Survey and inspection crews look after pipelines, power lines and quarries far from any runway. They need a battery-powered unmanned aeroplane that takes off and lands vertically and cruises on a wing, carrying cameras or small deliveries. Two people bring it in a van, put it together in a field and fly several sorties a day, in dust and showers. They land on rough ground and sometimes hard. The crew must be able to make the propellers safe by hand, without relying on the autopilot.

Payloads already exist. They hang between two rails 132 mm apart over their outer faces, on M3 screws at 50 mm pitch, and draw 12 V, 2 A through a five-pole, A-coded M12 plug that also carries a trigger and CAN. The crews' chargers serve 22.2 V lithium packs, and the aircraft runs on 44.4 V.

The maker is a small sheet and light-fabrication shop building 60 aircraft a year. It has no laminate lay-up room, and that volume will not pay for large hard moulds.

| Need | Target or limit |
|---|---|
| Payload | 5 kg |
| Mass ready to fly, without payload | 14.2 kg at most |
| Cruise speed | 90 km/h |
| Endurance with 2 kg payload | 150 min |
| Hover power, full payload | 3.4 kW at most |
| Size assembled, propellers included | 3.6 m span, 2.0 m long, 0.7 m high |
| Longest piece when packed | 1.5 m |
| Turns and gusts | 3 g |
| Touchdown, full payload | 1.5 m/s descent |
| Depth kept free for the payload, also while landing | 80 mm |
| Hand-worked safety controls to nearest propeller tip | 150 mm at least |
| Protection | IP54 |

---

**Lift and cruise pull apart**

I start with mass, since everything follows it. Sheet skins, foam and printed fittings will weigh more than moulded laminate. My estimate is 16.0 kg ready to fly, or 21.0 kg with the payload. That is over the limit. I size the structure and drives for 21.6 kg, which is 212 N, to leave 0.6 kg of margin.

Two packs of 22.2 V and 40 Ah in series hold 1.78 kWh. At the 78 A that I estimate for hover at 21.6 kg they would last 31 minutes, so the rotors may only start and end the flight. In cruise I estimate 12 A for the pusher, and the avionics and a payload at its full 24 W take another 0.7. With 15% kept back and two minutes of hover, (34 − 2.6) / 12.7 gives 2.47 hours. Packs of 44 Ah would give 2.7, but they weigh 7.0 x 4 / 44 = 0.6 kg more, which takes the hover over its power limit.

Tilting the front rotors would save the cruise motor. But a hover propeller of 188 mm pitch must turn at 25 / 0.188 = 133 rev/s, about 8,000 rpm, before it pulls at all at 90 km/h, and a coarser one would spoil the hover. So I fix four 21 inch lift rotors on two booms and add a 17 inch pusher of 305 mm pitch, which reaches the same speed at 4,900 rpm. No thrust passes through a pivot.

The lift rotors carry 53 N each on average in hover, at about 1.6 N m in front. Control needs twice that. A 210 rpm/V motor gives 0.0455 N m/A, so 3.2 N m takes 70 A, within its 80 A controller. The motors drive directly and their own bearings carry the thrust. The booms stand 550 mm from the centre line, which leaves at least 67 mm between the pusher's disc and the lift rotors' tips.

**A wing that goes into a van**

The wing has 0.82 m² and flies at a lift coefficient of about 0.66 at 90 km/h. Two halves would be 1.6 m long, too long for the van. I split it into three: a 1.2 m centre piece that carries the booms, and two outer wings.

At 3 g the lift is 636 N, and by area each outer wing carries 174 N about 455 mm out from its joint. That is 79 N m on a 20 mm carbon tube with a 1 mm wall: 79,000 / 270 = 293 MPa. At the pod's bolts the 25 mm main spar sees about 201 N m, or 327 MPa if the skins give no help. Good carbon tube should stand both, but I will proof-load them. Aluminium links pass the joiner's load to the spar, past the nylon fittings.

Without lay-up, the skins are 0.3 mm glass-cloth phenolic laminate, cut flat on the laser and wrapped hot over a form. They lie on foam 1.2 to 2.5 mm thick, with laser-cut ribs inside. The weave runs at 45 degrees, for torsion. Sintered nylon makes the tips, root fittings and fairings, where shapes are doubly curved and 60 sets don't pay for tools.

Each boom is wrapped laminate, 44 x 34 x 1 mm, with a 4 mm carbon rod in each corner. It also carries the tail, an inverted V that ties the two booms together. The rear motors stand on the roof. The front ones stand lower, on folded aluminium channels riveted into the boom's mouth, so the fairings carry no thrust.

Ailerons and ruddervators are closed laminate tubes on 2.5 mm carbon rods. At cruise speed an aileron needs about 383 Pa x 0.70 m x (0.044 m)² x 0.4 = 0.21 N m. A 0.75 N m servo on an 18 mm arm gives 0.92 N m through the 22 mm horn.

**Landing hard**

With only 10 mm of give, a touchdown at 1.5 m/s peaks at v²/s = 225 m/s², some 23 g. I use four sprung leaves of 5 mm 7075-T6, bent once, which I expect to give 44 to 52 mm and hold the peak near 6.5 g. That puts 344 N on each foot, 170 mm outside the beam it is screwed to: 58 N m on a section 40 mm wide is 350 MPa. With twist and uneven sharing I estimate up to 435, against a yield of 503. Hard nylon shoes let the feet slide outward.

The leaves bolt to two milled 7075 beams, joined by keels so that raked legs don't twist them off their frames. The payload plate hangs from the same beams. It is 1 mm aluminium with two 12 mm flanges at the given width. Five kilograms at 6.5 g is 319 N, which, shared by all eight of its screws, puts about 175 MPa in the flanges' lower edges. That is close to the 190 or so that 5052-H32 stands, so it needs a test.

**The pod**

The belly and hatch are vacuum-formed PC-ABS over a plywood deck and frames, so only cheap plugs are needed. Two 3 mm 7075 arches hang the pod from four M5 wing bolts. The packs slide aft under the wing to balance the aircraft, with 3 mm beside them and 6 mm above for swelling. At 236 mm they are 24 mm shorter than packs of 44 Ah, and the cleat behind them stands that much further forward. Their middle thus lies 155 mm ahead of the balance point instead of 143. That gives 6.36 x 155 = 986 kg mm against 7.0 x 143 = 1,001, so the balance shifts by only 1 mm. A strap, a soft trim on the arch and a slotted stop hold them.

**Power, leads and stopping**

The motors, controllers, servos, packs, flight controller and connectors are bought. An 80 A fuse feeds each wing and a 60 A fuse the pusher, and supply and return run side by side. Blind-mate plugs join pod, wing and booms. Their sockets float 1 mm each way, since I allow 0.65 mm of scatter between printed pieces. Servo plugs at the outer wings and tail are mated by hand on spare lead.

An arming plug in the nose's left flank breaks the drives' circuit and leaves the avionics alive. A latching button ahead of it cuts the throttle feed to all five controllers by wire, whatever the flight controller does. Both are worked from ahead of the nose.

**Putting it together and getting back in**

Deck, frames, beams and arches go together first, then belly, wing saddle and cowl. The wing, booms and tail follow as finished groups, and the arming plug goes in last. Each outer wing comes off with one screw, each boom with four bolts and the tail with two. A lift controller comes down on its cover until both its plugs are in the open. The hinge rods lie dry behind screwed keepers, so a control surface can be drawn off.

**Against the brief**

- Payload, 5 kg: to be tested. The plate sees about 80 MPa at 3 g, but 175 in a hard landing.
- Payload fit: met as drawn. The flanges measure 132 mm over their outer faces, with four M3 holes each at 50 mm pitch, and a five-pole, A-coded M12 socket brings 12 V, 2 A, trigger and CAN.
- Mass, 14.2 kg: missed, at 16.0 kg. About 1.8 kg of this is the price of building without lay-up. With packs of 44 Ah it would be 16.6 kg. For the buyer: is 16.0 kg acceptable, or will you pay an outside shop for moulded shells? By my estimate those only just reach the limit, at 16.0 − 1.8 = 14.2 kg.
- Cruise speed: to be tested.
- Endurance: to be tested. I expect (34 − 2.6) / 12.7 = 2.47 hours, or 148 minutes, of cruise, which with the two minutes of hover just makes the 150. That leaves no margin, so the pusher's current must be measured before the packs are ordered, and brought down through less drag or a better propeller if it exceeds 12 A.
- Hover power: to be tested. At 21.6 kg, 78 A at 44.4 V would be 3.46 kW. At the 21.0 kg that the aircraft weighs with full payload, it should be 3.46 x (21.0 / 21.6)^1.5 = 3.32 kW, or 3.35 with avionics and payload supply. That is 1% under the limit on an estimated current, so it must be measured in hover.
- Assembled size: met, at 3.20 x 1.78 x 0.59 m against 3.6 x 2.0 x 0.7.
- Packed length: met in size. The longest piece is a boom with its tail tube, 1.35 m against 1.5, with its propellers off. But the model still sets the boom bolts and propeller screws in thread locker. They need a lock that can be undone on every trip, and two people must then try the assembly in a field.
- 3 g: to be tested by proof load.
- Touchdown: missed on rough ground, and to be tested by drops on even ground. The pusher's tips pass 88 mm above the ground, which leaves only 36 at 52 mm of travel, so rough ground is a risk to them. The pusher must stop with its blades level before touchdown, which takes a shaft sensor and a controller that can park it, yet never turns it once the button in the nose has cut the throttle feed. Both have still to be chosen, and the sensor needs a seat and a lead at the motor.
- Payload depth: to be tested in the same drops. The plate's underside stands 150 mm up, so 98 mm should remain at 52 mm of travel.
- Safety controls: met, at least 165 mm from the tips at the arming plug and 210 at the button, against 150.
- IP54: to be tested. The cowl is open to the motor and drained, so the dry pod ends at the frame ahead of it. All five motors stand outside any seal and have no rating yet, so I must choose ones that their maker rates for IP54.

Some weak spots stay open. A small area of each front leaf reaches about yield at the beam's corner and beds in, so the leaf must be widened there or the corner eased. The outer leg screw comes to an estimated 7.5 kN, against a proof load of 9.4, and its fatigue over several landings a day has still to be worked out. The control surfaces have no mass balance, so I must calculate the flutter speed, add balance weights if it is too low, and then check flutter in steps of speed. There is no contactor, so a remote stop works through the throttles only. For the buyer: is that enough?

The model that follows still has a pusher that stops at any angle. I won't release it until that is changed, the open points above are closed and the buyer has answered on the mass and the remote stop.

design.py (build123d, millimetres) builds the pieces and their assembly, and ends with product, the parts list, where each made piece names the folder of its shop programs. Its other words: bodies: what moves as one, the first standing still; joins: how the copies of a body hold; joints: a tree, each at 0 in the pose drawn; loops: pins that close a linkage; cables: drawn only; order: each copy with the way it comes from, and how far; show: about six seconds of the product at work; carries: the load of its use; yearly: how many are made in a year; spec: the ratings, loads, sizes and flows of such a product; drives: what moves each axis; tools: tool points with their payload; balances: it walks, flies, swims or balances. Part 1 of 5:

FILE: design.py
import functools
import math
from bisect import bisect
from itertools import accumulate

from build123d import *

# x runs along the span (+x is the left wing), y aft from the nose, z up from the feet.

GLUE = 0.1  # bond line
SLIP = 0.15  # play a side where printed and laser-cut pieces slide together
PLY = 2.5  # deck and hatch frame
RIB_T, WEB_T = 1.5, 1  # ribs and webs of glass laminate
FRAME_PLY, TAIL_FRAME_PLY, ARCH_T = 4, 1.5, 3  # pod frames, and the aluminium arches over them

# ---- Pod: station, half width, bottom, top, height of the widest line, fullness above and below it
POD_ROWS = [
    (0, 0, 250, 250, 250, 2.2, 2.2),
    (12, 19, 232, 267, 250, 2.2, 2.2),
    (40, 44, 209, 285, 250, 2.2, 2.3),
    (90, 73, 185, 309, 250, 2.3, 2.5),
    (160, 99, 166, 334, 250, 2.4, 2.6),
    (250, 118, 152, 356, 250, 2.6, 2.7),
    (350, 128, 146, 369, 250, 2.9, 2.8),
    (450, 130, 144, 374, 250, 3.3, 2.8),
    (550, 130, 144, 374, 250, 3.4, 2.8),
    (650, 129, 144, 373, 250, 3.4, 2.8),
    (740, 126, 147, 371, 250, 3.4, 2.8),
    (830, 117, 171, 365, 250, 3.2, 2.7),
    (900, 102, 199, 360, 261, 2.9, 2.6),
    (980, 78, 233, 353, 284, 2.6, 2.5),
    (1068, 50, 268, 346, 304, 2.5, 2.5),
]
# The fillets behind the wing's root: station, half width, height of their edge, height where they leave the flank, hollowness of the back, and how much of the edge is solid
FILLET_ROWS = [
    (830, 165, 343, 341, 1.6, 42),
    (845, 131, 341, 332, 1.3, 17),
    (865, 113, 338, 322, 1.05, 9),
    (890, 101, 335, 312, 0.82, 5),
    (925, 90, 329, 304, 0.62, 2.6),
    (970, 78, 322, 303, 0.52, 1.5),
    (1020, 65, 316, 304, 0.5, 1.1),
    (1068, 50, 312, 307, 0.5, 1),
]
# The pod's back over the wing: station, its height above the wing, and half width
BACK_ROWS = [(508, 0.6, 70), (560, 1.5, 70), (640, 3, 76), (720, 7, 92), (780, 13, 122), (830, 20, 165)]
BACK_RIB = (560, 815)  # under each half's seam; it stands on the wing
BACK_EDGE = [(96, 530), (96, 600), (108, 700), (150, 775), (232, 812)]  # in plan
BACK_WALL, FILLET_EDGE = 0.8, 1  # the back fairing is wider than the printer's room: it has two halves, whose seam is filled
SEAM_Z = 250  # belly and hatch meet here; the deck's top is level with it
HATCH_Y, COWL_Y, POD_END = 470, 830, 1068
POD_WALL, HATCH_WALL, SHELL_WALL = 0.7, 0.6, 1
PRINTED_WALL = 1.2  # of bosses, troughs and lips
SADDLE_FOOT = 4.5  # bonded on the deck
HATCH_GAP = 0.3
DRAFT = 3  # of the shells at their seam
FLAT_Z = 153  # flat of the belly; the leg beams lie flush in it
LIP, HATCH_SCREW_Z = 12, 272  # the saddle's lip under the hatch
GASKET, GASKET_SET, HATCH_RIM, SEAL_W = 3, 2, 11, 6  # free and squeezed thickness, widths
HATCH_SEAL_W = 4  # soft foam, 8 kPa when squeezed, with a slip film on its face: 30 N presses the hatch down and 30 N slides it home
SEAT_SEAL = [(93, 503), (93, 738), (56, 806)]  # outer edge of the seal under the wing, in plan
FAIRING_EDGE = [(96, 490), (80, 495), (60, 505), (35, 512)]  # where it runs out on the wing, in plan
HOOK_Y, HOOK_W, HOOK_TOE = 70, 24, 7
NOSE_FRAME_Y, TAIL_FRAME_TOP, TAIL_LEADS_Z = 190, 342.5, 216
TAB_X, TAB_W, ARCH_TAB_X, ARCH_TAB_W, ARCH_LAP, ARCH_SCREW_Z = 35, 20, 115, 10, 32, (239, 223)
CABLE_SLOT = (92, 234, 34, 14)  # in the bay frame: x, z, width, height
DECK_WINDOWS = [  # x, y, width, length
    (42, 122, 26, 38), (0, 165, 152, 32),
    (0, 245, 180, 84),  # reach to the power board, its plugs and its fuses
    (66, 336, 66, 20),
    (0, 387, 184, 62),  # reach to the fuse box
    (57, 491, 100, 100), (57, 574, 100, 18),
    (77, 675, 66, 92),  # cables to the wing
    (0, 697, 44, 56), (69, 783, 66, 68),
]
PACK_PLAY, PACK_SWELL, ARCH_CORNERS = 3, 6, (6, 28)  # room beside and over the packs; radii in the front and the rear arch
PAYLOAD_OPENING, PAYLOAD_W, PAYLOAD_T, PAYLOAD_FLANGE = (106, 204), 132, 1, 12  # belly opening and its plate
PAYLOAD_HOLES = (4, 50, 7.5)  # for M3, in each flange: count, pitch, depth under the plate's top
PITOT_Y, PITOT_D, PITOT_WALL, STATIC_X = 322, 4, 0.5, 14  # under the belly
VENT_X, VENT_D = -28, 16  # under a water-repellent mesh; the barometers follow the air outside within 0.4 s
PAYLOAD_SOCKET_Y, PAYLOAD_SOCKET_D = 498, 16  # in the payload plate
PITOT_IN, PITOT_DROP, PITOT_REACH, PITOT_BEND = 14, 26, 60, 12
# Stop button and arming plug lie sunk in the nose's left flank, in sight and in reach of someone ahead of the nose, 210 and 165 inside the nearest rotor's tips
BUTTON_AT, BUTTON_D, BUTTON_WELL, BUTTON_SUNK = (110, 226), 12, 22, 4.3  # y and z, thread, its well's diameter and depth
ARMING_AT, WELL, ARMING_SUNK = (245, 218), (76, 25), 0.6  # the plug's well has room for two fingers
WELL_WALL, WELL_FLANGE = 1.2, 5
COOLER_Y, COOLER, COOLER_SCREWS = 950, (50, 116, 1.5), (40, 106)  # under the cowl
FINS, FIN = (4.5, 8.5, 12.5, 16.5, 24.5), (1, 8)  # 240 cm2 in the airflow: the controller's 40 W at full climb warm it 40 K

# ---- Legs
LEG_Y = (440, 727)
LEG_RAKE = ((0, -62), (45, 118))  # elbow and foot of a front and of a rear leg stand so far behind its root
# The leaves taper with their moment, and their hard shoes slide outward as they bend. They take a touchdown at the greatest descent, 1.5 m/s, with the rotors cut.
LEG_T, LEG_BEND = 5, 30
TAB_END_W, LEG_W, ANKLE_W = 16, 40, 12
LEG_ROOT, LEG_ELBOW, LEG_SLOPE = 10, 97, 48
LEG_TAPER = (17, 26)  # begins so far past the elbow, and ends so far before the tip
LEG_BLEND, TAB_ROUND = 50, 7  # where the taper begins, and at the corner of a swept tab
LEG_BOLTS, LEG_BOLT_D = (18, 44), 5
PAD_T, PAD_CHEEK, PAD_TOE, PAD_HEEL = 2, 1.2, (20, 4), 16  # the shoe: sole, walls, length and height of its toe, and its reach up the leaf
PAD_ROUNDS, PAD_EDGE = (6, 12, 2.4, 1.4), 1  # heel, instep, under and over the toe; along its cheeks
BEAM = (118, 14, 13)  # leg beam: length, width, height
BEAM_SCREWS, EAR_Y, EAR_W = (-31, 0, 31), 30, 11
KEEL_H, KEEL_T, KEEL_SCREWS = (18, 22), 2.5, (0, 22)  # depth at the front and at the rear

# ---- Wing: y from the joiner's line, z from the chord plane
WING_Y, WING_Z, INCIDENCE, DIHEDRAL = 640, 351, 2, 1.5
BREAK_X, PANEL_LENGTH = 600, 950
CENTRE_PLAN = [(0, -155, 185), (BREAK_X, -118, 162)]  # station, leading edge, trailing edge
PANEL_PLAN = [(0, -118, 162), (PANEL_LENGTH, -18, 162)]
TIP_PLAN = [(950, -18, 162), (960, -9, 162), (972, 13, 162), (984, 46, 162), (994, 86, 161), (1000, 122, 159)]
# The centre wing's closed cell gives 900 N m2 in torsion: 47 N m of full yaw twists a boom 1.4 degrees.
SKIN = 0.3
SKIN_SEAM = 1e-6  # share of the chord: an outer wing's two shells meet at the nose, on a bead of filled resin
CENTRE_CORE, PANEL_CORE, TAIL_CORE = 2.5, 1.5, 1.2
CORE_NOSE, CORE_GAP = 0.03, 0.3  # a core begins at that share of the chord, and ends so far from a fitting
WING_SECTION = (0.13, 0.015)  # thickness, camber
EDGE = 1.1  # trailing edge of the fittings; a skin's two edges are bonded to each other
CENTRE_FOIL, PANEL_FOIL = ((*WING_SECTION, 2 * SKIN + GLUE, core, SKIN) for core in (CENTRE_CORE, PANEL_CORE))
FITTING_FOIL = (*WING_SECTION, EDGE)
SPAR_D, SPAR_Y, SPAR_Z = 25, -28, 4.5
REAR_SPAR_D, REAR_SPAR_Y, REAR_SPAR_Z = 10, 100, 3
JOINER_D, SLEEVE_D, JOINER_IN, JOINER_OUT = 20, 22, 200, 610
SLEEVE_BORE = JOINER_D + 0.1  # socket and ground joiner are bought as a matched pair
LINK_T, LINK_RIMS, MOUTH_T, MOUTH_RIMS = 2, (2.5, 1.7), 3, (2.5, 2.5)  # tie the sleeve's inner end and its mouth to the main spar
TIP_SPAR_D, TIP_SPAR_X = 8, (500, 903)  # runs on from the joiner's bore
DOWEL_D, DOWEL_IN = 8, 20
TONGUE_Y, TONGUE, LOCK_X, LOCK_SEAT, LOCK_NUT_Z = -52, (26, 14, 8), -16, -6.5, 3
CENTRE_RIBS = (245, 408)
PANEL_RIBS = (100, 199, 430, 705, 901)
SLEEVE_WINDOW = (396, 446, 14)  # in the centre wing's lower core, where the sleeve comes near the skin: from, to, half width
RIB_END, RIB_RIM, RIB_TAB, WALL = 0.93, 4, 6, 2.5  # share of the chord, rim round a window, tab into the web, printed ribs
BOX_WALLS, BOOM_RIB_X, ROOT_FLANGE, PLUG_IN = (6, 4), 526, 2, 8
WING_BOLT_X, WING_BOLT_Y, WING_BOLT_SEAT = 80, (560, 724), 353
BRACKET, BRACKET_TOP, BRACKET_SCREWS = (30, 14, 10), 332, 10
WING_SLEEVE, BOOM_SLEEVE = (7, 0.9), (6, 0.8)  # diameter and wall: the bolts clamp these, not the nylon, and they lead the plugs home
BOLT_WELL, WING_CAP = 11, (15, 0.5, 2.8)  # over each wing bolt, and its cap: flange, its thickness, depth of its bead
DUCT_Y, DUCT = 45, (31, 8)  # the cables' line behind the main spar, and their slot
ROOT_PLUG_X, ROOT_PLUG_Z, BOOM_PLUG_Z = 56, 340, 341  # mating faces
# A power socket floats 1 each way on two screwed bushes, against 0.65 of scatter between the printed pieces; its ears and the plug's shoulders take the mating push
FLOAT, FLOAT_ROOM, FLOAT_BUSH = 1, 1.3, (4, 7.5, 0.8)  # the bush's shank, its flange and the flange's thickness
SOCKET_EARS, SOCKET_SEAT, PLUG_SHOULDERS = (46, 10, 2), 9, (41, 2)  # the ears' pitch, width and thickness, and their back behind the face; the shoulders' length and thickness
FLOAT_BUSH_H = SOCKET_EARS[2] + 0.2 + FLOAT_BUSH[2]
PYLON_SEAL, PYLON_SEAL_SET = (66, 2), 1.35  # length and free thickness; squeezed
PLUG_DOOR = (22, 13)  # a hand-mated servo plug and its spare lead go back through this into the outer wing

# ---- Control surfaces and their linkages
FLAP_CHORD, FLAP_SKIN, FLAP_GAP, FLAP_NOTCH = 44, 0.3, 0.5, 5  # the notches for the hinges' lugs reach so far behind the rod
END_GAP, LUG_GAP = 1.5, 1
AILERON_X, AILERON_Z, AILERON_R, AILERON_DROOP = (200, 900), 2.1, 6.2, 3
AILERON_HORN_X, AILERON_LUGS = 562, PANEL_RIBS[2:4]
RUDDER_R, HINGE_D, LUG_R = 5, 2.5, 4
COVE, WEB_GAP = 3, 7.5  # skin's edge and web ahead of the hinge line
HORN, HORN_T, HORN_TONGUE, ARM = 22, 2.5, (5, 20), 18
SERVO = (31.1, 28.5, 13)  # along the shaft, long, thin
SERVO_EARS, SERVO_FACE, SERVO_OFFSET = (7, 2, 39), 4, 7.5
SERVO_LUG, SERVO_PLUG, SERVO_PLUG_X = (6.5, 6, 10.5), (4, 6, 7), 39  # on the cover: a lug for each ear, and the lead's plug
BAY_FLOOR = 2
HINGE_BUSH, HINGE_PLAY = (4, 3), 0.08  # the bushes are bonded in while a rod lines them up: 0.2 degrees of play at the horn
HINGE_HOLE, GUIDE = 2.55, (4, 3)  # drilled in the fixed lugs, where the rod lies dry; the tube that leads the aileron's rod from the root rib
KEEPER, KEEPER_SCREW = (5, 2, 3.8), 8  # the tab on a rod's end: width, thickness, hub; its screw, from the rod
KEEPER_X = (4.1, 258.5)  # its seat in the outer wing's root rib, and in the tail's spindle
BAY_Y, BAY_X = -71, (-16, 48)  # the servo's bay, from the horn
BALL_W, LINK_REACH, LINK_BORE, PUSHROD = 5, 15, 8, 45
COVER, COVER_SCREWS = (58, 46, 1), (50, 34)

# ---- Booms and rotors
BOOM_X, BOOM_Z = 550, 318
BOOM_W, BOOM_H, BOOM_R, BOOM_WALL = 44, 34, 5, 1
BOOM_ROD_D = 4  # a carbon rod in each corner: with the glass they give 1800 N m2 in bending
ROTOR_Y, ROTOR_Z = (205, 1102), (3, BOOM_H / 2)  # the motors' bases, from the boom's axis
BOOM_ENDS = (-50, 100)  # the boom begins 50 behind the front rotor and runs on 100 past the rear one
# The motors' seats: station, half width, bottom, top, and the share of the section that is round; the front one from its nose, the rear one from its middle
FRONT_SEAT = [(0, 0, 1, 1, 0.95), (6, 19, -8, 9, 0.95), (22, 34, -16, 18, 0.95), (52, 43, -22, 24, 0.92), (80, 39, -22, 24, 0.85), (104, 31.5, -20.5, 21.5, 0.68), (130, 25, -18.7, 18.8, 0.42), (152, 23, -18, 18, 0.28)]
REAR_SEAT = [(0, 42, -20, 30, 0.75), (1, 42, -20, 30, 0.75), (18, 40.5, -19.9, 29, 0.72), (34, 35.5, -19.3, 26, 0.6), (50, 28.3, -18.6, 21.4, 0.41), (62, 24.2, -18.1, 18.8, 0.31), (70, 23, -18, 18, 0.28)]
SEAT_NOSE, SEAT_WALL, SEAT_WELL = 52, 0.9, 73  # the front one's reach ahead of its rotor; the well round a motor
SEAT_WINDOW = (38, 54, -5)  # under a rear motor, for its screws and as a drain: width, length, middle
CARRIER, CARRIER_Y, CARRIER_FORK = (2.5, 14), (-22, 95), (24, 58)  # a front motor's channel: sheet and depth; its ends; width and start of the gap for the leads
CARRIER_RIVETS, CARRIER_RIVET_Z, RIVET, FRONT_LEADS_Z = (74, 88), -6.5, (3.3, 6.5, 1, 8), 9.6  # the rivet's hole, head, its height, and length
COLLAR, COLLAR_WALL, COLLAR_SCREW_X, COLLAR_Y = 12, 1.2, 10.5, 25  # the rear nacelle's collars in the boom; the first lies so far behind the rotor
MOUNT, MOUNT_T, MOUNT_REACH, SHAFT_HOLE, KEY_HOLE = 34, 2, 31, 12, 8  # the plate under the roof, and capped holes in the boom
BOOM_BOLT_X, BOOM_BOLT_Y = 8.5, (566, 722)
PYLON_W, PYLON_Y = 28, (478, 796)
SADDLE, ANCHOR, ANCHOR_Z = (34, 20, 2), (27, 10, 6), 348.3  # under the boom, and in the wing
ESC, ESC_Y, ESC_SCREWS = (28, 70, 13), (385, 957), 48
ESC_PLUG, ESC_PLUG_Z = (22, 8, 14), 7.5
# A lift controller stands on a cover under a window in the boom's floor, and comes down with it on spare lead until both plugs are in the open
ESC_WINDOW, ESC_COVER, ESC_COVER_SCREWS, ESC_SEAL = (29, 118), (34, 148, 1), (24, 138), (126, 1.2)  # the seal's length and free thickness
RIVET_NUT = (5, 8, 0.8, 8.2, 3.7)  # M3: hole, head, its height, which sets the seal's squeeze, shank, thread
TAIL_TUBE_D, TAIL_TUBE_WALL, TAIL_TUBE_Y, TAPER = 25, 1, (1122, 1462), 60
TAIL_SOCKET_D, TAIL_SOCKET_Y, TAIL_BOLT_Y, TAIL_PLUG_Y, TAIL_POINT = 29, 1420, 1468, 1500, 1655
BUNG_IN = 25  # bonded in the tube
LIFT_MOTOR = (69, 32, 62, 15, 35)  # bell, height, stator, stack, bolt circle
PUSH_MOTOR = (58, 40, 50, 22, 30)
LIFT_PROP, PUSH_PROP = (533, 188, 46), (432, 305, 38)  # 21 x 7.4 and 17 x 12 inch: diameter, pitch, widest chord
HUB_D, HUB_H, HUB_SCREWS = 32, 10, 20
WASHER_D, WASHER_T, PUSH_WASHER = 28, 2.5, (8.4, 18)  # the pusher's has a bore and a raised seat
LEAD_SLOT, LIFT_LEADS, PUSH_LEADS = (24, 10, 2), 22, 20.5  # passes a motor's plug, and lies so far from the shaft, inside the bell's rim
PHASE_D, PHASE_PITCH, BUSH_LIP, BUSH_FLANGE = 4.4, 5, 1.2, 1  # the motors' leads, and the rubber bush round them
ROTOR_ANGLES = (-88, 91, 0, -85)  # front left, rear left, front right, rear right
BLADE = [(0.04, 0.5, 0.36), (0.12, 0.6, 0.26), (0.22, 0.86, 0.14), (0.34, 1, 0.1), (0.5, 0.93, 0.08), (0.68, 0.74, 0.07), (0.84, 0.52, 0.06), (0.95, 0.32, 0.06), (1, 0.14, 0.06)]  # shares of radius, widest chord, own chord
MOTOR_BASE, MOTOR_SHAFT, MOTOR_BEARING = 5, 8, (16, 5)  # bearing 688
PUSH_Z, PUSH_ANGLE, BULKHEAD_T, BULKHEAD_SCREWS = 304, 22, 3, (72, 24)

# ---- Tail: y from the hinge line
TAIL_CHORD, TAIL_FOIL = 175, (0.11, 0, EDGE, TAIL_CORE, SKIN)
TAIL_SLOPE, TAIL_SWEEP, CROWN_Z, CROWN_R, TAIL_END = 30, 8, 579, 100, 1720
TAIL_MIDDLE, TAIL_HALF, FITTING_WALL = 250, 186, 0.9
TAIL_SPAR_D, TAIL_SPAR_Y, TAIL_SPAR_X, TAIL_RIBS = 10, -103, (-216, 236), (-106, 106)

# ---- Supply and avionics
PACK, PACK_X, PACK_Y = (104, 236, 66), 52, 355  # puts the balance point at 28 to 33% of the mean chord, with and without payload
STRAP_Y, STRAP_W, STRAP_T, STRAP_LAP, BUCKLE = 412, 25, 1.5, 170, (14, 32)  # its end goes through the buckle, is drawn tight and laps back
TRIM, TRIM_LIP, TRIM_PRESS = (124, 1.2), 6, 0.5  # edge trim on the front arch: length and wall; its grip; its bulb presses so far on the packs
NUT_PLATE = (30, 16, 4)
STOP, STOP_BEND, STOP_SCREW, STOP_TRAVEL = (60, 26, 24, 1.5), 2, 15, 3  # width, foot, height, sheet; radius; screw ahead of the packs; its slot each way
MAIN_PLUG, MAIN_PLUG_AT, MAIN_PIN, SHROUD = (40, 20, 20), (66, 305), 10, (1.5, 12)  # QS10; the shroud's wall and depth
FUSE, FUSE_Z, FUSE_SCREWS = (84, 44, 26), 208, 64
REGULATOR, REGULATOR_Y = (55, 33, 13), 642
POWER_PLUG, POWER_PINS, SIGNAL_PLUG = (16, 36, 13), (22, 7), (12, 7, 10)  # the power pins: pitch and diameter
BOARD, BOARD_R, BOARD_Z, BOARD_HOLES, STANDOFF = (150, 60, 1.6), 3, 212, (140, 50), 10
BOARD_SOCKETS = {"autopilot": (-53, 24), "backup": (53, 24), "payload": (-9, 24), "regulator": (-35, -22), "supply": (20, -22)}
AUTOPILOT, AUTOPILOT_Y, TRAY, TRAY_T, TRAY_H, DAMPER = (62, 46, 24), 697, (80, 62), 3, 6.5, (12, 6)
AUTOPILOT_FLANGE, AUTOPILOT_SCREWS = (56, 60, 1.5), (48, 54)
GNSS, GNSS_Y, STAND = (50, 16), (118, 785), (30, 56, 1)  # the rear one stands clear of the radio and the pusher's leads: diameter, height, wall
RADIO, RADIO_Y = (60, 44, 16), 782
AIRSPEED, AIRSPEED_Y = (22, 16, 8), 312

# ---- Standard parts, by thread
CAP_HEAD = {2: (3.8, 1.5), 3: (5.5, 2.5), 4: (7, 3), 5: (8.5, 4)}  # ISO 4762: head, key
BUTTON_HEAD = {3: (5.7, 1.65, 2), 4: (7.6, 2.2, 2.5), 5: (9.5, 2.75, 3)}  # ISO 7380: head, height, key
WASHER = {3: (3.2, 7, 0.5), 4: (4.3, 9, 0.8), 5: (5.3, 10, 1)}  # ISO 7089
NUT = {2: (4, 1.6, 2.2), 3: (5.5, 2.4, 4), 4: (7, 3.2, 5), 8: (13, 6.8, 9.2)}  # ISO 4032 and 10511: flats, hexagon, height with the nylon ring

sin, cos, tan = (lambda a, f=f: f(math.radians(a)) for f in (math.sin, math.cos, math.tan))
LOW = (Align.CENTER, Align.CENTER, Align.MIN)
HIGH = (Align.CENTER, Align.CENTER, Align.MAX)
SIDES = (1, -1)

WING = Pos(0, WING_Y, WING_Z) * Rot(-INCIDENCE, 0, 0)
TO_PANEL = Pos(BREAK_X, 0, 0) * Rot(0, -DIHEDRAL, 0)
PANEL = WING * TO_PANEL
HINGE_Y = PANEL_PLAN[0][2] - FLAP_CHORD
TAIL_PLAN = [(x, FLAP_CHORD - TAIL_CHORD, FLAP_CHORD) for x in (-TAIL_HALF, TAIL_HALF)]
TAIL_RUN = (CROWN_Z - BOOM_Z) / sin(TAIL_SLOPE) - CROWN_R * tan(TAIL_SLOPE / 2)  # from the boom to the crown's bend
TAIL = Plane(
    (BOOM_X - TAIL_MIDDLE * cos(TAIL_SLOPE), TAIL_END - FLAP_CHORD - (TAIL_RUN - TAIL_MIDDLE) * tan(TAIL_SWEEP), BOOM_Z + TAIL_MIDDLE * sin(TAIL_SLOPE)),
    (cos(TAIL_SLOPE) * cos(TAIL_SWEEP), -sin(TAIL_SWEEP), -sin(TAIL_SLOPE) * cos(TAIL_SWEEP)),
    (sin(TAIL_SLOPE), 0, cos(TAIL_SLOPE)),
).location


# ======== Shapes that several pieces are cut from


def slab(x, y, z):
    """The box between three pairs of limits."""
    return Solid.make_box(*(abs(b - a) for a, b in (x, y, z)), Plane((min(x), min(y), min(z))))


def rod(d, start, end):
    way = Vector(end) - Vector(start)
    return Solid.make_cylinder(d / 2, way.length, Plane(start, z_dir=way))


def point(place, *at):
    return (place * Pos(*at)).position


def twin(place):
    """The place on the right side that answers one on the left."""
    p = Plane(place)
    return Plane((-p.origin.X, p.origin.Y, p.origin.Z), (p.x_dir.X, -p.x_dir.Y, -p.x_dir.Z), (-p.z_dir.X, p.z_dir.Y, p.z_dir.Z)).location


def both(*places):
    return [*places, *map(twin, places)]


def at(places, piece):
    return [place * piece for place in places]


def mirrored(shape):
    with BuildPart() as piece:
        add(shape)
        mirror(about=Plane.YZ, mode=Mode.REPLACE)
    return piece.part


def table_row(rows, y):
    """A table's row at any station, on curves that never overshoot its rows."""
    knots = [math.sqrt(row[0]) for row in rows]
    rates = [[(v - u) / (q - p) for u, v in zip(a[1:], b[1:])] for a, b, p, q in zip(rows, rows[1:], knots, knots[1:])]
    slopes = [rates[0], *([2 * p * q / (p + q) if p * q > 0 else 0 for p, q in zip(a, b)] for a, b in zip(rates, rates[1:])), rates[-1]]
    k = min(max(bisect(knots, math.sqrt(y)), 1), len(knots) - 1) - 1
    h = knots[k + 1] - knots[k]
    t = (math.sqrt(y) - knots[k]) / h
    return [(1 + 2 * t) * (1 - t) ** 2 * a + t * (1 - t) ** 2 * h * p + t * t * (3 - 2 * t) * b + t * t * (t - 1) * h * q for a, b, p, q in zip(rows[k][1:], rows[k + 1][1:], slopes[k], slopes[k + 1])]


def pod_row(y):
    """Half width, bottom, top, widest line and fullness."""
    return table_row(POD_ROWS, y)


def table_inside(rows, y, wall):
    """A row that begins with half width, bottom and top, one wall further in."""
    row, ahead = table_row(rows, y), table_row(rows, y + 0.01)
    return [row[k] + way * wall * math.hypot(1, (ahead[k] - row[k]) / 0.01) for k, way in enumerate((-1, 1, -1))] + row[3:]


def pod_inside(y, wall):
    return table_inside(POD_ROWS, y, wall)


def pod_section(y, wall=0, side=0):
    """The outline at y; side 1 or -1 gives the upper or lower half, whose inside runs on past the seam."""
    half, bottom, top, mid, *fullness = pod_inside(y, wall)
    mid, arcs = SEAM_Z if side else mid, []
    for high, n in zip((top - mid, bottom - mid), fullness):
        lean, turns = tan(DRAFT) * abs(high), [k * 180 / 400 for k in range(401)]
        rise = [abs(sin(t)) ** (2 / n) if 0 < t < 180 else 0 for t in turns]
        fine = [Vector((half - lean * r) * math.copysign(abs(cos(t)) ** (2 / n), cos(t)), y, mid + high * r) for t, r in zip(turns, rise)]
        run = [0, *accumulate((b - a).length for a, b in zip(fine, fine[1:]))]
        spots = [(bisect(run, s := run[-1] * k / 12) - 1, s) for k in range(1, 12)]
        through = [fine[0], *(fine[i] + (fine[i + 1] - fine[i]) * ((s - run[i]) / (run[i + 1] - run[i])) for i, s in spots), fine[-1]]
        ways = [Vector(-lean, 0, way * high).normalized() * (run[-1] / 12) for way in SIDES]
        through = [fine[0] - ways[0], *through, fine[-1] + ways[1]] if side and wall else through
        arcs.append(Edge.make_spline(through, ways, parameters=list(range(len(through))), scale=False))
    if not side:
        return Wire(arcs)
    arc = arcs[side < 0]
    return Wire([arc.trim(0, 0.5), arc.trim(0.5, 1), Edge.make_line(arc @ 1, arc @ 0)])


@functools.cache
def pod_front(side, wall=0):
    """The upper or lower half from the nose to just past the cowl's seam."""
    start = wall + 0.5
    return Solid.make_loft([pod_section(start + (COWL_Y - start) * (k / 24) ** 1.7, wall, side) for k in range(26)])


def cowl_section(y, wall=0):
    """Belly and flanks as the pod's; each flank flares out to a fillet's edge, and the back spans from edge to edge."""
    half, _, top, mid, fullness, _ = pod_inside(y, wall)
    width, edge, root, hollow, solid = table_row(FILLET_ROWS, y)
    flank = [((half - tan(DRAFT) * (z - mid)) * (1 - ((z - mid) / (top - mid)) ** fullness) ** (1 / fullness), z) for z in (mid + (root + wall - mid) * k / 5 for k in range(6))]
    reach, rise = width - solid * bool(wall), pod_row(y)[2] - edge - FILLET_EDGE / 2
    across = width - (wall if hollow < 1 else 0) * min(1, 2 * (1 - hollow))
    back = [(x, edge + FILLET_EDGE / 2 - wall * (1 + (x / width) ** 2 / 3) + rise * (1 - min(1, x / across) ** 2) ** hollow) for x in (reach * math.sqrt(1 - sin(9 * k) ** max(1, 1 / hollow)) for k in range(11))]
    tip = (reach, back[0][1] - FILLET_EDGE) if not wall else (reach, min(back[0][1] - FILLET_EDGE, edge + 1.2 * wall))
    edges = [pod_section(y, wall).edges().sort_by(Axis.Z)[0], Edge.make_spline([Vector(side * x, y, z) for side in SIDES for x, z in back[::side][side < 0 :]], parameters=list(range(21)))]
    for side in SIDES:
        spots = [Vector(side * x, y, z) for x, z in (*flank, (flank[-1][0], root + wall + 0.6 * (tip[1] - root - wall)), tip, back[0])]
        edges += [Edge.make_spline(spots[:6], parameters=list(range(6))), Edge.make_bezier(*spots[5:8]), Edge.make_line(*spots[7:])]
    return Wire(edges)


def pod_rear(wall=0):
    past = bool(wall) / 2
    return Solid.make_loft([cowl_section(COWL_Y + past + (POD_END - COWL_Y - 2 * past) * (k / 14) ** 1.5, wall) for k in range(15)])


def chord_at(plan, x):
    """Leading and trailing edge at a station."""
    (x0, *first), (x1, *last) = plan
    return [a + (b - a) * (x - x0) / (x1 - x0) for a, b in zip(first, last)]


def foil_point(nose, tail, foil, s, inset=0):
    """y and z on a NACA four-digit section; s runs from 1 at the upper trailing edge through 0 at the nose to -1."""
    thick, camber, edge = foil[:3]

    def outside(s):
        u, chord = s * s, tail - nose
        half = 5 * thick * chord * (0.2969 * abs(s) - 0.126 * u - 0.3516 * u**2 + 0.2843 * u**3 - 0.1036 * u**4) + edge / 2 * u
        return Vector(nose + u * chord, math.copysign(half, s) + 4 * camber * chord * u * (1 - u))

    along = (outside(s + 1e-5) - outside(s - 1e-5)).normalized()
    inner = outside(s) + Vector(along.Y, -along.X) * inset
    return inner.X, inner.Y


def foil_curve(x, nose, tail, foil, inset=0, upto=1.0):
    """The upper and the lower surface at x, from the nose as far aft as that share of the chord."""
    steps = [math.sqrt(upto) * k / 12 for k in range(12, -13, -1)]
    curve = Edge.make_spline([Vector(x, *foil_point(nose, tail, foil, s, inset)) for s in steps], parameters=list(range(25)))
    return [curve.trim(curve @ 0, nose_point := Vector(x, *foil_point(nose, tail, foil, 0, inset))), curve.trim(nose_point, curve @ 1)]


def foil_section(x, nose, tail, foil, inset=0, upto=1.0):
    upper, lower = foil_curve(x, nose, tail, foil, inset, upto)
    return Wire([upper, lower, Edge.make_line(lower @ 1, upper @ 0)])


def foil_body(plan, foil, x0, x1, inset=0, upto=1.0):
    return Solid.make_loft([foil_section(x, *chord_at(plan, x), foil, inset, upto) for x in (x0, x1)], ruled=True)


def foil_skin(plan, foil, x0, x1, upto=1):
    """One thin sheet wrapped round the nose, as far aft as that share of the chord."""
    ends = []
    for x in (x0, x1):
        outer, inner = (foil_curve(x, *chord_at(plan, x), foil, inset, upto) for inset in (0, foil[-1]))
        ends.append(Wire([*outer, Edge.make_line(outer[1] @ 1, inner[1] @ 1), *inner, Edge.make_line(inner[0] @ 0, outer[0] @ 0)]))
    return Solid.make_loft(ends, ruled=True)


def foil_band(x, chord, foil, side, shares, insets):
    """A strip along the upper (1) or the lower (-1) surface, between two shares of the chord and two depths."""
    first, last = map(math.sqrt, shares)
    steps = [side * (first + (last - first) * k / 16) for k in range(17)]
    outer, inner = (Edge.make_spline([Vector(x, *foil_point(*chord, foil, s, inset)) for s in steps], parameters=list(range(17))) for inset in insets)
    return Wire([outer, Edge.make_line(outer @ 1, inner @ 1), inner, Edge.make_line(inner @ 0, outer @ 0)])


def core_depths(foil):
    """Of a core's outer and inner face."""
    *_, core, skin = foil
    return skin + GLUE, skin + GLUE + core


def surface_z(plan, foil, x, y, side, inset=0):
    """Height of the upper (1) or lower (-1) surface."""
    nose, tail = chord_at(plan, x)
    return foil_point(nose, tail, foil, side * math.sqrt((y - nose) / (tail - nose)), inset)[1]


def surface_place(plan, foil, x, y, reach):
    """The plane that meets the lower surface at reach before and behind y."""
    fore, aft = (surface_z(plan, foil, x, y + way * reach, -1) for way in (-1, 1))
    return Pos(0, y, (fore + aft) / 2) * Rot(math.degrees(math.atan2(aft - fore, 2 * reach)), 0, 0)


def pod_slice(side, y, to, wall=POD_WALL):
    """The inside of the pod at y, less the bond line, laid at another station."""
    return Pos(0, to - y, 0) * pod_front(side, wall + GLUE).intersect(Face.make_rect(400, 1000, Plane.XZ.offset(-y))).faces()[0]


def pod_plan(side, z, wall):
    return pod_front(side, wall).intersect(Face.make_rect(400, 2000, Plane.XY.offset(z))).faces()[0]


def pod_flank(y, z):
    """A place on the left flank, its z pointing out and its x aft."""

    def width(y, z):
        half, bottom, top, _, above, below = pod_row(y)
        end, n = (top, above) if z > SEAM_Z else (bottom, below)
        return (half - tan(DRAFT) * abs(z - SEAM_Z)) * (1 - ((z - SEAM_Z) / (end - SEAM_Z)) ** n) ** (1 / n)

    out = Vector(2, width(y - 1, z) - width(y + 1, z), width(y, z - 1) - width(y, z + 1))
    return Plane((width(y, z), y, z), (-out.Y, out.X, 0), out).location


@functools.cache
def wing_middle(inset=0, reach=140):
    """The centre wing over the pod, in the aircraft's frame."""
    return WING * Solid.make_loft([foil_section(x, *chord_at(CENTRE_PLAN, abs(x)), CENTRE_FOIL, inset) for x in (-reach, 0, reach)], ruled=True)


def over_wing(drop=0):
    """All that lies above the chord plane, behind the saddle's front ring."""
    return (WING * slab((-150, 150), (-200, 220), (-drop, 60))) & slab((-160, 160), (HATCH_Y + 2 - drop, 900), (300, 500))


def rib_windows(plan, foil, x, limits, inset):
    """Those of the wanted windows that the section at x is deep enough for, in a rib whose edge lies so far under the surface; to be laid on the YZ plane."""
    nose, tail = chord_at(plan, x)
    rim = inset + RIB_RIM
    deep = [y for y in range(round(nose) + 3 * RIB_RIM, round(tail) - 12) if surface_z(plan, foil, x, y, 1) - surface_z(plan, foil, x, y, -1) > 2 * rim + 5]
    windows = []
    for span in (span for a, b in limits if (span := (max(a, deep[0]), min(b, deep[-1])))[1] - span[0] > 12):
        heights = [[surface_z(plan, foil, x, y, side) - side * rim for y in span] for side in (-1, 1)]
        with BuildSketch(mode=Mode.PRIVATE) as window:
            Polygon(*zip(span, heights[0]), *list(zip(span, heights[1]))[::-1], align=None)
            fillet(window.vertices(), min(4, 0.4 * min(b - a for a, b in zip(*heights))))
        windows.append(window.sketch)
    return windows


def share_at(plan, x, y):
    nose, tail = chord_at(plan, x)
    return (y - nose) / (tail - nose)


def wing_height(x, y, side):
    """Height of the centre wing's upper (1) or lower (-1) surface in the aircraft."""
    return point(WING, x, y - WING_Y, surface_z(CENTRE_PLAN, CENTRE_FOIL, x, y - WING_Y, side)).Z


def wing_face(x, y, side, reach):
    """A place in the aircraft on the plane that meets that surface at reach before and behind y."""
    fore, aft = (wing_height(x, y + way * reach, side) for way in (-1, 1))
    return Pos(x, y, (fore + aft) / 2) * Rot(math.degrees(math.atan2(aft - fore, 2 * reach)), 0, 0)


def grid(size):
    return [(i * size[0] / 2, j * size[1] / 2) for i in SIDES for j in SIDES]


def ring(d, count=4, first=45):
    return [(d / 2 * cos(first + 360 * k / count), d / 2 * sin(first + 360 * k / count)) for k in range(count)]


def upright(x, y, z):
    """A place that stands plumb in the aircraft, in the wing's own frame."""
    return WING.inverse() * Pos(x, y, z)


# ======== Places

FLIP, TURN = Rot(0, 180, 0), Rot(0, 0, 180)
ALONG_X, ALONG_Y, FORWARD = Rot(0, 90, 0), Rot(-90, 0, 0), Rot(90, 0, 0)  # a piece's z turned to +x, +y or -y
DECK_Z = SEAM_Z - PLY
FLOOR_Z = FLAT_Z + POD_WALL
LEG_FRAME_Y = (LEG_Y[0] - BEAM[1] / 2 - FRAME_PLY, LEG_Y[1] + BEAM[1] / 2)  # front faces
ARCH_Y = (WING_BOLT_Y[0] - BRACKET[1] / 2 - ARCH_T, WING_BOLT_Y[1] + BRACKET[1] / 2)
BAY_FRAME_Y, TAIL_FRAME_Y = ARCH_Y[0] + ARCH_T, COWL_Y - TAIL_FRAME_PLY
BEAMS = [Pos(0, LEG_Y[0], FLAT_Z), Pos(0, LEG_Y[1], FLAT_Z) * TURN]
EAR_X, BEAM_Z = (BEAM[0] - EAR_W) / 2, FLAT_Z + BEAM[2] / 2
KEEL_SPOTS = [y + way * along for y, way in zip(LEG_Y, SIDES) for along in KEEL_SCREWS]
PAYLOAD_Y, PAYLOAD_Z, PAYLOAD_L = sum(LEG_Y) / 2, FLAT_Z - GASKET_SET, LEG_Y[1] - LEG_Y[0] - LEG_W - 2  # the plate's middle, top and length
BRACKETS = [Pos(side * WING_BOLT_X, y, BRACKET_TOP) * turn for y, turn in zip(WING_BOLT_Y, (Rot(), TURN)) for side in SIDES]
LEGS = [Pos(0, y, FLAT_Z) * turn for y in LEG_Y for turn in (Rot(), TURN)]
LEG_RAKES = [(side * elbow, side * foot) for elbow, foot in LEG_RAKE for side in SIDES]  # each in its own frame
LEG_LENGTH = (FLAT_Z - LEG_T - PAD_T) / sin(LEG_SLOPE)  # of the sloping part
LEG_BEND_X = LEG_ELBOW - LEG_BEND * tan(LEG_SLOPE / 2)  # where the elbow begins
LEG_BEND_L = math.radians(LEG_SLOPE) * (LEG_BEND + LEG_T / 2)  # the elbow's length in the blank
LEG_SLANT_X = 2 * LEG_BEND_X + LEG_BEND_L - LEG_ELBOW  # where the sloping part is measured from, in the blank
LEG_SLANT = Pos(LEG_ELBOW, 0, -LEG_T) * Rot(0, LEG_SLOPE, 0)  # its underside, with x down the leaf
PAYLOAD_SCREWS = [(side * EAR_X, y) for y in (LEG_Y[0] + EAR_Y, LEG_Y[1] - EAR_Y) for side in SIDES]
HATCH_END = HATCH_Y - LIP - GASKET_SET  # of its frame, against the lip's seal
HATCH_SCREW = pod_flank(HATCH_Y - LIP / 2, HATCH_SCREW_Z)
BUTTON_FACE, ARMING_FACE = pod_flank(*BUTTON_AT), pod_flank(*ARMING_AT)
BUTTON, ARMING = BUTTON_FACE * Pos(0, 0, -BUTTON_SUNK) * FLIP, ARMING_FACE * Pos(0, 0, -ARMING_SUNK - MAIN_PLUG[2]) * FLIP  # on their wells' floors, with z inward
COOLER_SLOPE = math.degrees(math.atan2(pod_row(COOLER_Y + 40)[1] - pod_row(COOLER_Y - 40)[1], 80))
COOLER_AT = Pos(0, COOLER_Y, pod_row(COOLER_Y)[1]) * Rot(COOLER_SLOPE, 0, 0) * Pos(0, 0, 2.8)  # the plate's inner face
BULKHEAD = Pos(0, POD_END, PUSH_Z) * ALONG_Y
PUSHER = BULKHEAD * Pos(0, 0, BULKHEAD_T)
BOARD_AT = Pos(0, NOSE_FRAME_Y + FRAME_PLY + STANDOFF, BOARD_Z) * ALONG_Y * TURN
FUSE_AT = Pos(0, LEG_FRAME_Y[0], FUSE_Z) * FORWARD
ARCH_SPOTS = [(side * ARCH_TAB_X, z) for side in SIDES for z in ARCH_SCREW_Z]
FUSE_SPOTS = [(side * FUSE_SCREWS / 2, 0) for side in SIDES]
TRAY_AT = Pos(0, AUTOPILOT_Y, SEAM_Z + DAMPER[1])
PLUG_Y, BOOM = WING_Y + DUCT_Y, Pos(BOOM_X, 0, BOOM_Z)
ROOT_PLUG, BOOM_PLUG = Pos(ROOT_PLUG_X, PLUG_Y, ROOT_PLUG_Z), Pos(BOOM_X, PLUG_Y, BOOM_PLUG_Z)
PLUG_SEAT = BOOM_PLUG_Z - BOOM_Z - BOOM_H / 2  # the shoulders' back behind the face: in a boom they rest on its roof
EAR_SPOTS, SOCKET_L = [(0, side * SOCKET_EARS[0] / 2) for side in SIDES], SOCKET_EARS[0] + SOCKET_EARS[1]
PYLON_SEAT = BOOM.inverse() * wing_face(BOOM_X, PLUG_Y, -1, PYLON_SEAL[0] / 3) * Pos(0, 0, -PYLON_SEAL_SET)  # in the boom's frame
PANEL_PLUG = Pos(0, DUCT_Y, SPAR_Z) * Rot(0, -90, 0) * Rot(0, 0, 90)  # in the panel's frame
LOCK = Pos(LOCK_X, TONGUE_Y, 0)  # underside of the tongue, in the panel's frame
BOOM_Y = (ROTOR_Y[0] - BOOM_ENDS[0], ROTOR_Y[1] + BOOM_ENDS[1])
BOOM_BOLTS = [(side * BOOM_BOLT_X, y) for y in BOOM_BOLT_Y for side in SIDES]
COLLARS = (-COLLAR_Y, COLLAR / 2 - BOOM_ENDS[1])  # their middles, in the rear rotor's frame
COLLAR_SPOTS = [(side * COLLAR_SCREW_X, y) for y in COLLARS for side in SIDES]
BOOM_ROOF = BOOM_H / 2 - BOOM_WALL
BOOM_RODS = grid([size - 2 * BOOM_R + (2 * (BOOM_R - BOOM_WALL - GLUE) - BOOM_ROD_D) * cos(45) for size in (BOOM_W, BOOM_H)])  # x and z
BOOM_ROD_Y = (BOOM_Y[0] + 1, ROTOR_Y[1] - MOUNT_REACH - 5)
RIVET_FACES = [Pos(side * (BOOM_W / 2 + GLUE + PRINTED_WALL), y, CARRIER_RIVET_Z) * Rot(0, side * 90, 0) for side in SIDES for y in CARRIER_RIVETS]  # in the front seat's frame, with z outward
FRONT_BUSH = Pos(0, -BOOM_ENDS[0] - BULKHEAD_T, FRONT_LEADS_Z) * ALONG_Y
MOUNTS = [BOOM * Pos(0, y, z) * turn for y, z, turn in zip(ROTOR_Y, ROTOR_Z, (Rot(), TURN))]  # their +y points to the wing
ROTORS = both(*MOUNTS)
SPINNERS = [Pos(place.position) * Rot(0, 0, angle) for place, angle in zip(ROTORS, ROTOR_ANGLES)]
PUSH_SPINNER = PUSHER * Rot(0, 0, -PUSH_ANGLE)
ESCS = [BOOM * Pos(0, y, -BOOM_H / 2 - RIVET_NUT[2]) * turn for y, turn in zip(ESC_Y, (TURN, Rot()))]  # their +y points to the motor
ESC_ENDS = [Pos(0, -ESC[1] / 2, ESC_PLUG_Z) * ALONG_Y, Pos(0, ESC[1] / 2, ESC_PLUG_Z) * FORWARD]  # supply, phases
ESC_PINS = [[(-7, 0, 4), (7, 0, 4), *((x, 0, 1) for x in (-3, -1, 1))], [(x, 0, 4) for x in (-7, -1.5, 7)]]  # uneven, so that they mate one way only
KEY_SPOTS = [(x, ROTOR_Y[1] + y) for x, y in ring(LIFT_MOTOR[4])]
ESC_SPOTS, HUB_SPOTS = [(0, side * ESC_SCREWS / 2) for side in SIDES], [(side * HUB_SCREWS / 2, 0) for side in SIDES]
TAIL_PLUG = Pos(0, TAIL_PLUG_Y, 0) * FORWARD  # in the boom's frame
CROWN = Pos(0, TAIL_END - FLAP_CHORD, CROWN_Z)
AILERON = PANEL * Pos(AILERON_HORN_X, HINGE_Y, AILERON_Z) * Rot(-AILERON_DROOP, 0, 0)
AILERON_NOTCH, TAIL_COVE = (AILERON_X, HINGE_Y - COVE), share_at(TAIL_PLAN, 0, -COVE)

# The cores lie between the fittings: plan, section, ends, and the share of the chord that they reach
CORES = {
    "Centre": (CENTRE_PLAN, CENTRE_FOIL, (WING_BOLT_X + 8 + CORE_GAP, BOOM_RIB_X - CORE_GAP), 0.86),
    "Inner": (PANEL_PLAN, PANEL_FOIL, (ROOT_FLANGE + PLUG_IN + CORE_GAP, AILERON_HORN_X + BAY_X[0] - CORE_GAP), 0.74),
    "Outer": (PANEL_PLAN, PANEL_FOIL, (AILERON_HORN_X + BAY_X[1] + CORE_GAP, PANEL_RIBS[-1] - RIB_T / 2 - CORE_GAP), 0.7),
    "Long tail": (TAIL_PLAN, TAIL_FOIL, (PLUG_IN + CORE_GAP - TAIL_HALF, BAY_X[0] - CORE_GAP), 0.67),
    "Short tail": (TAIL_PLAN, TAIL_FOIL, (BAY_X[1] + CORE_GAP, TAIL_HALF - PLUG_IN - CORE_GAP), 0.67),
}
KEEPERS = [Plane((KEEPER_X[0], HINGE_Y, AILERON_Z), (0, 1, 0), (-1, 0, 0)).location, Plane((KEEPER_X[1], 0, 0), (0, -1, 0), (1, 0, 0)).location]  # in the panels' frames
COVER_X = sum(BAY_X) / 2
WING_BAY = Pos(AILERON_HORN_X, 0, 0) * surface_place(PANEL_PLAN, PANEL_FOIL, AILERON_HORN_X + COVER_X, HINGE_Y + BAY_Y, COVER[1] / 2)
TAIL_BAY = surface_place(TAIL_PLAN, TAIL_FOIL, 0, BAY_Y, COVER[1] / 2)
SHAFT = Pos(0, SERVO_OFFSET, COVER[2] + SERVO[2] / 2)  # in a bay's frame
EAR_SCREWS = [Pos(SERVO_FACE + SERVO_EARS[0], side * (SERVO_EARS[2] - 5) / 2, SHAFT.position.Z) * Rot(0, -90, 0) for side in SIDES]
BAY_PLUG = Pos(SERVO_PLUG_X, 0, COVER[2] + SERVO_PLUG[1] / 2) * FORWARD
BAYS, FLAPS = [PANEL * WING_BAY, TAIL * TAIL_BAY], [AILERON, TAIL]
BALL_X = -(HORN_T + BALL_W) / 2
ARM_BALLS = [bay * SHAFT * Pos(BALL_X, 0, -ARM) for bay in BAYS]
HORN_BALLS = [flap * Pos(BALL_X, 0, -HORN) for flap in FLAPS]
LINKS = [Plane(a.position, Plane(a).x_dir, b.position - a.position).location for a, b in zip(ARM_BALLS, HORN_BALLS)]
LINK_LENGTHS = [(b.position - a.position).length for a, b in zip(ARM_BALLS, HORN_BALLS)]


def belly_holes():
    """x, y and diameter of the holes in the belly's flat, for the pitot tube and the static port."""
    return [(x, PITOT_Y, PITOT_D + 2 * GLUE) for x in (0, STATIC_X)]


def beam_outline(grow=0):
    """A bar with an ear at each end."""
    with BuildSketch() as outline:
        RectangleRounded(BEAM[0] + 2 * grow, BEAM[1] + 2 * grow, 2 + grow)
        with Locations([(side * EAR_X, EAR_Y / 2) for side in SIDES]):
            SlotCenterToCenter(EAR_Y, EAR_W + 2 * grow, rotation=90)
        fillet([v for v in outline.vertices() if abs(v.Y - BEAM[1] / 2 - grow) < 0.01 and abs(v.X) < EAR_X], 4 - grow)
    return outline.sketch


def belly_windows():
    """The openings in the belly's flat, in plan."""
    with BuildSketch() as bay:
        with Locations((0, PAYLOAD_Y)):
            RectangleRounded(*PAYLOAD_OPENING, 8)
    front, rear = (Pos(0, 0, -FLAT_Z) * beam * beam_outline(SLIP) for beam in BEAMS)
    vent = Pos(VENT_X, PITOT_Y) * Circle(VENT_D / 2, mode=Mode.PRIVATE)
    return {"vent": vent, "front leg beam": front, "payload opening": bay.sketch, "rear leg beam": rear}


def arming_window(grow=0):
    with BuildSketch() as window:
        SlotOverall(WELL[0] + 2 * grow, WELL[1] + 2 * grow)
    return window.sketch


def button_window(grow=0):
    with BuildSketch() as window:
        Circle(BUTTON_WELL / 2 + grow)
    return window.sketch


def lead_slot(grow=0):
    w, l, r = LEAD_SLOT
    with BuildSketch() as slot:
        RectangleRounded(w + 2 * grow, l + 2 * grow, r + grow)
    return slot.sketch


def centre_skin_openings():
    """Holes (x, y, surface, diameter) and windows (x limits, y limits, surface) in the centre wing's upper (1) and lower (-1) surface."""
    holes = [(WING_BOLT_X, round(upright(0, y, z).position.Y, 1), side, d) for y in WING_BOLT_Y for side, z, d in ((1, 370, BOLT_WELL + 0.5), (-1, 338, 10))]
    holes += [(BOOM_X + x, round(upright(0, y, 340).position.Y, 1), -1, 9) for x, y in BOOM_BOLTS]
    holes.append((BREAK_X + LOCK_X, TONGUE_Y, -1, 10.5))
    w, y = POWER_PLUG[0] / 2 + FLOAT_ROOM + 0.3, round(upright(0, PLUG_Y, 338).position.Y, 1)
    reaches = (ROOT_PLUG_X, PLUG_SHOULDERS[0] / 2 + FLOAT_ROOM), (BOOM_X, SOCKET_L / 2 + FLOAT_ROOM)
    return holes, [((x - w, x + w), (y - l, y + l), -1) for x, l in reaches]


def core_windows(bay, side):
    x0, x1, half = SLEEVE_WINDOW
    return [((x0, x1), (-half, half), side)] * ((bay, side) == ("Centre", -1))


def bay_window(horn_x, hinge_y):
    w, l = COVER[0] / 2 + 0.4, COVER[1] / 2 + 0.4
    return (horn_x + COVER_X - w, horn_x + COVER_X + w), (hinge_y + BAY_Y - l, hinge_y + BAY_Y + l), -1


# ======== Pod


def make_belly_shell():
    with BuildPart() as shell:
        add(pod_front(-1) & slab((-200, 200), (-1, COWL_Y - GLUE), (FLAT_Z, SEAM_Z - GLUE)))
        add(pod_front(-1, POD_WALL) & slab((-200, 200), (-1, 1000), (FLOOR_Z, 400)), mode=Mode.SUBTRACT)
        with BuildSketch(Plane.XY.offset(FLAT_Z - 1)):
            add(list(belly_windows().values()))
            for x, y, d in belly_holes():
                with Locations((x, y)):
                    Circle(d / 2)
        extrude(amount=4, mode=Mode.SUBTRACT)
        for face, window in ((ARMING_FACE, arming_window), (BUTTON_FACE, button_window)):
            extrude(face * window(), 8, both=True, mode=Mode.SUBTRACT)
    return shell.part


def make_hatch():
    with BuildPart() as hatch:
        add(pod_front(1) & slab((-200, 200), (-1, HATCH_Y - HATCH_GAP), (SEAM_Z + HATCH_GAP, 500)))
        add(pod_front(1, HATCH_WALL), mode=Mode.SUBTRACT)
        with Locations(*both(HATCH_SCREW)):
            Cylinder(1.7, 6, mode=Mode.SUBTRACT)
    return hatch.part


def hatch_rim(width, nose):
    """The horseshoe that the hatch's frame and gasket share; it is solid as far aft as nose."""
    with BuildSketch() as rim:
        add(Pos(0, 0, -SEAM_Z - GASKET_SET - PLY) * pod_plan(1, SEAM_Z + GASKET_SET + PLY, HATCH_WALL + SLIP))
        Rectangle(300, HATCH_END, align=(Align.CENTER, Align.MIN), mode=Mode.INTERSECT)
        with BuildLine():
            stations = [nose + (HATCH_Y - nose) * (k / 8) ** 1.5 for k in range(9)]
            left, right = (Spline(*((side * pod_inside(y, HATCH_WALL + 0.5 + width)[0], y) for y in stations)) for side in SIDES)
            Line(left @ 0, right @ 0)
            Line(left @ 1, right @ 1)
        make_face(mode=Mode.SUBTRACT)
    return rim.sketch


def make_hatch_frame():
    with BuildPart() as frame:
        with BuildSketch(Plane.XY.offset(SEAM_Z + GASKET_SET)):
            add(hatch_rim(HATCH_RIM, HOOK_Y + 12))
            with Locations((0, HOOK_Y - 3)):
                Rectangle(HOOK_W / 2 + 2 * GLUE, 6 + 2 * GLUE, mode=Mode.SUBTRACT)
            with Locations((0, HOOK_Y / 2 + 6)):
                Trapezoid(70, 32, 56, rotation=180, mode=Mode.SUBTRACT)
        extrude(amount=PLY)
    return frame.part


def make_hatch_gasket():
    with BuildPart() as gasket:
        with BuildSketch(Plane.XY.offset(SEAM_Z + GASKET_SET - GASKET)):
            add(hatch_rim(HATCH_SEAL_W, 3 * SEAL_W))
        extrude(amount=GASKET)
    return gasket.part


def bow(y, foot, thick):
    """A band that follows the inside of the hatch from y forward."""
    face = Plane.XZ.offset(-y)
    with BuildPart() as band:
        with BuildSketch(face):
            add(face.to_local_coords(pod_slice(1, y - thick, y, HATCH_WALL)))
            add(face.to_local_coords(Face(pod_section(y, HATCH_WALL + SEAL_W, 1))), mode=Mode.SUBTRACT)
            with Locations((0, foot)):
                Rectangle(300, 200, align=(Align.CENTER, Align.MIN), mode=Mode.INTERSECT)
        extrude(amount=thick)
    return band.part


def make_hatch_bow():
    """Closes the hatch's rear end, and squeezes the lip's seal as the hatch slides home."""
    return bow(HATCH_END, SEAM_Z + GASKET_SET + PLY, PLY)


def make_lip_seal():
    return bow(HATCH_Y - LIP, SEAM_Z, GASKET)


def seat_band(grow, drop):
    """What lies within the wing, lowered by drop, along the line of the seal under it."""
    corners = [*SEAT_SEAL, *((-x, y) for x, y in SEAT_SEAL[::-1])]
    with BuildSketch() as line:
        Polygon(*corners, align=None)
        fillet(line.vertices(), 3 * SEAL_W)
    with BuildPart() as band:
        with BuildSketch(Plane.XY.offset(BRACKET_TOP - 10)):
            offset(line.sketch, grow) if grow else add(line.sketch)
            offset(line.sketch, -SEAL_W - grow, mode=Mode.SUBTRACT)
        extrude(amount=WING_Z - BRACKET_TOP + 10)
        add(Pos(0, 0, -drop) * wing_middle(), mode=Mode.INTERSECT)
    return band.part


def make_hatch_hook():
    """Reaches through the deck, and its toe slides aft under it."""
    top, toe = GASKET_SET, -PLY - SLIP
    with BuildPart() as hook:
        with BuildSketch(Plane.YZ):
            Polygon((-6, toe - 3), (HOOK_TOE, toe - 3), (HOOK_TOE, toe - 1.2), (HOOK_TOE - 3, toe), (0, toe), (0, top), (-6, top), align=None)
        extrude(amount=HOOK_W / 2, both=True)
        with Locations((0, -3, top)):
            Box(HOOK_W / 2, 6, PLY, align=LOW)
    return hook.part


def make_deck():
    with BuildPart() as deck:
        with BuildSketch(Plane.XY.offset(DECK_Z)):
            add(Pos(0, 0, -DECK_Z) * pod_plan(-1, DECK_Z, POD_WALL + GLUE))
            Rectangle(300, TAIL_FRAME_Y, align=(Align.CENTER, Align.MIN), mode=Mode.INTERSECT)
            with Locations([(side * TAB_X, y + FRAME_PLY / 2) for y in (NOSE_FRAME_Y, *LEG_FRAME_Y, BAY_FRAME_Y) for side in SIDES]):
                Rectangle(TAB_W + 2 * SLIP, FRAME_PLY + 2 * SLIP, mode=Mode.SUBTRACT)
            with Locations([(side * ARCH_TAB_X, y + ARCH_T / 2) for y in ARCH_Y for side in SIDES]):
                Rectangle(ARCH_TAB_W + 2 * SLIP, ARCH_T + 2 * SLIP, mode=Mode.SUBTRACT)
            with Locations([(side * TAB_X, PACK_Y + PACK[1] + PLY / 2) for side in SIDES]):
                Rectangle(TAB_W + 2 * SLIP, PLY + 2 * SLIP, mode=Mode.SUBTRACT)
            with Locations((0, HOOK_Y + SLIP)):
                Rectangle(HOOK_W + 2 * SLIP, 6 + LIP + GASKET + 2, align=(Align.CENTER, Align.MAX), mode=Mode.SUBTRACT)
            with Locations([(side * (PACK_X + PACK[0] / 2 + STRAP_T / 2), STRAP_Y) for side in SIDES]):
                RectangleRounded(4, STRAP_W + 2 * SLIP, 1, mode=Mode.SUBTRACT)
            with Locations([(side * MAIN_PLUG_AT[0], MAIN_PLUG_AT[1]) for side in SIDES]):
                RectangleRounded(MAIN_PLUG[0] + 2 * GLUE, MAIN_PLUG[1] + 2 * GLUE, 2, mode=Mode.SUBTRACT)
            with Locations((0, PACK_Y - STOP_SCREW)):
                Circle(2.25, mode=Mode.SUBTRACT)
            with Locations((0, GNSS_Y[0])):
                Circle(6, mode=Mode.SUBTRACT)  # the front receiver's lead
            for x, y, w, l in DECK_WINDOWS:
                with Locations([(side * x, y) for side in SIDES[: 1 + bool(x)]]):
                    RectangleRounded(w, l, min(w / 2.5, l / 2.5, 14), mode=Mode.SUBTRACT)
        extrude(amount=PLY)
    return deck.part


def lower_frame(y, windows=(), holes=()):
    """A frame under the deck, its front face at y; windows are (x, z, width, height), holes (x, z, diameter)."""
    narrow = y if y < 450 else y + FRAME_PLY
    face = Plane.XZ.offset(-y)
    with BuildPart() as frame:
        with BuildSketch(face):
            add(face.to_local_coords(pod_slice(-1, narrow, y)))
            with Locations((0, FLOOR_Z + GLUE)):
                Rectangle(300, DECK_Z - FLOOR_Z - GLUE, align=(Align.CENTER, Align.MIN), mode=Mode.INTERSECT)
            with Locations([(side * TAB_X, DECK_Z) for side in SIDES]):
                Rectangle(TAB_W, 2 * PLY)
            for x, z, w, h in windows:
                with Locations((x, z)):
                    RectangleRounded(w, h, min(w, h, 30) / 2.5, mode=Mode.SUBTRACT)
            for x, z, d in holes:
                with Locations((x, z)):
                    Circle(d / 2, mode=Mode.SUBTRACT)
        extrude(amount=-FRAME_PLY)
    return frame.part


def beam_holes():
    return [(x, BEAM_Z, 4.5) for x in BEAM_SCREWS]


def arch_holes():
    return [(x, z, 3.4) for x, z in ARCH_SPOTS]


def make_nose_frame():
    return lower_frame(NOSE_FRAME_Y, [(0, 208, 120, 58), *((side * 86, 220, 14, 24) for side in SIDES)], [(x, BOARD_Z + z, 3.4) for x, z in grid(BOARD_HOLES)])


def make_front_leg_frame():
    return lower_frame(LEG_FRAME_Y[0], [(0, FUSE_Z, 44, 44), *((side * 82, 212, 52, 44) for side in SIDES)], [(x, FUSE_Z, 3.4) for x, _ in FUSE_SPOTS] + beam_holes())


def make_bay_frame():
    """A bridge over the payload bay."""
    return lower_frame(BAY_FRAME_Y, [(0, 174, 176, 96), *((side * CABLE_SLOT[0], *CABLE_SLOT[1:]) for side in SIDES)], arch_holes())


def make_rear_leg_frame():
    """Its window lets a hand through to the radio."""
    return lower_frame(LEG_FRAME_Y[1], [(0, 208, 164, 52)], beam_holes() + arch_holes())
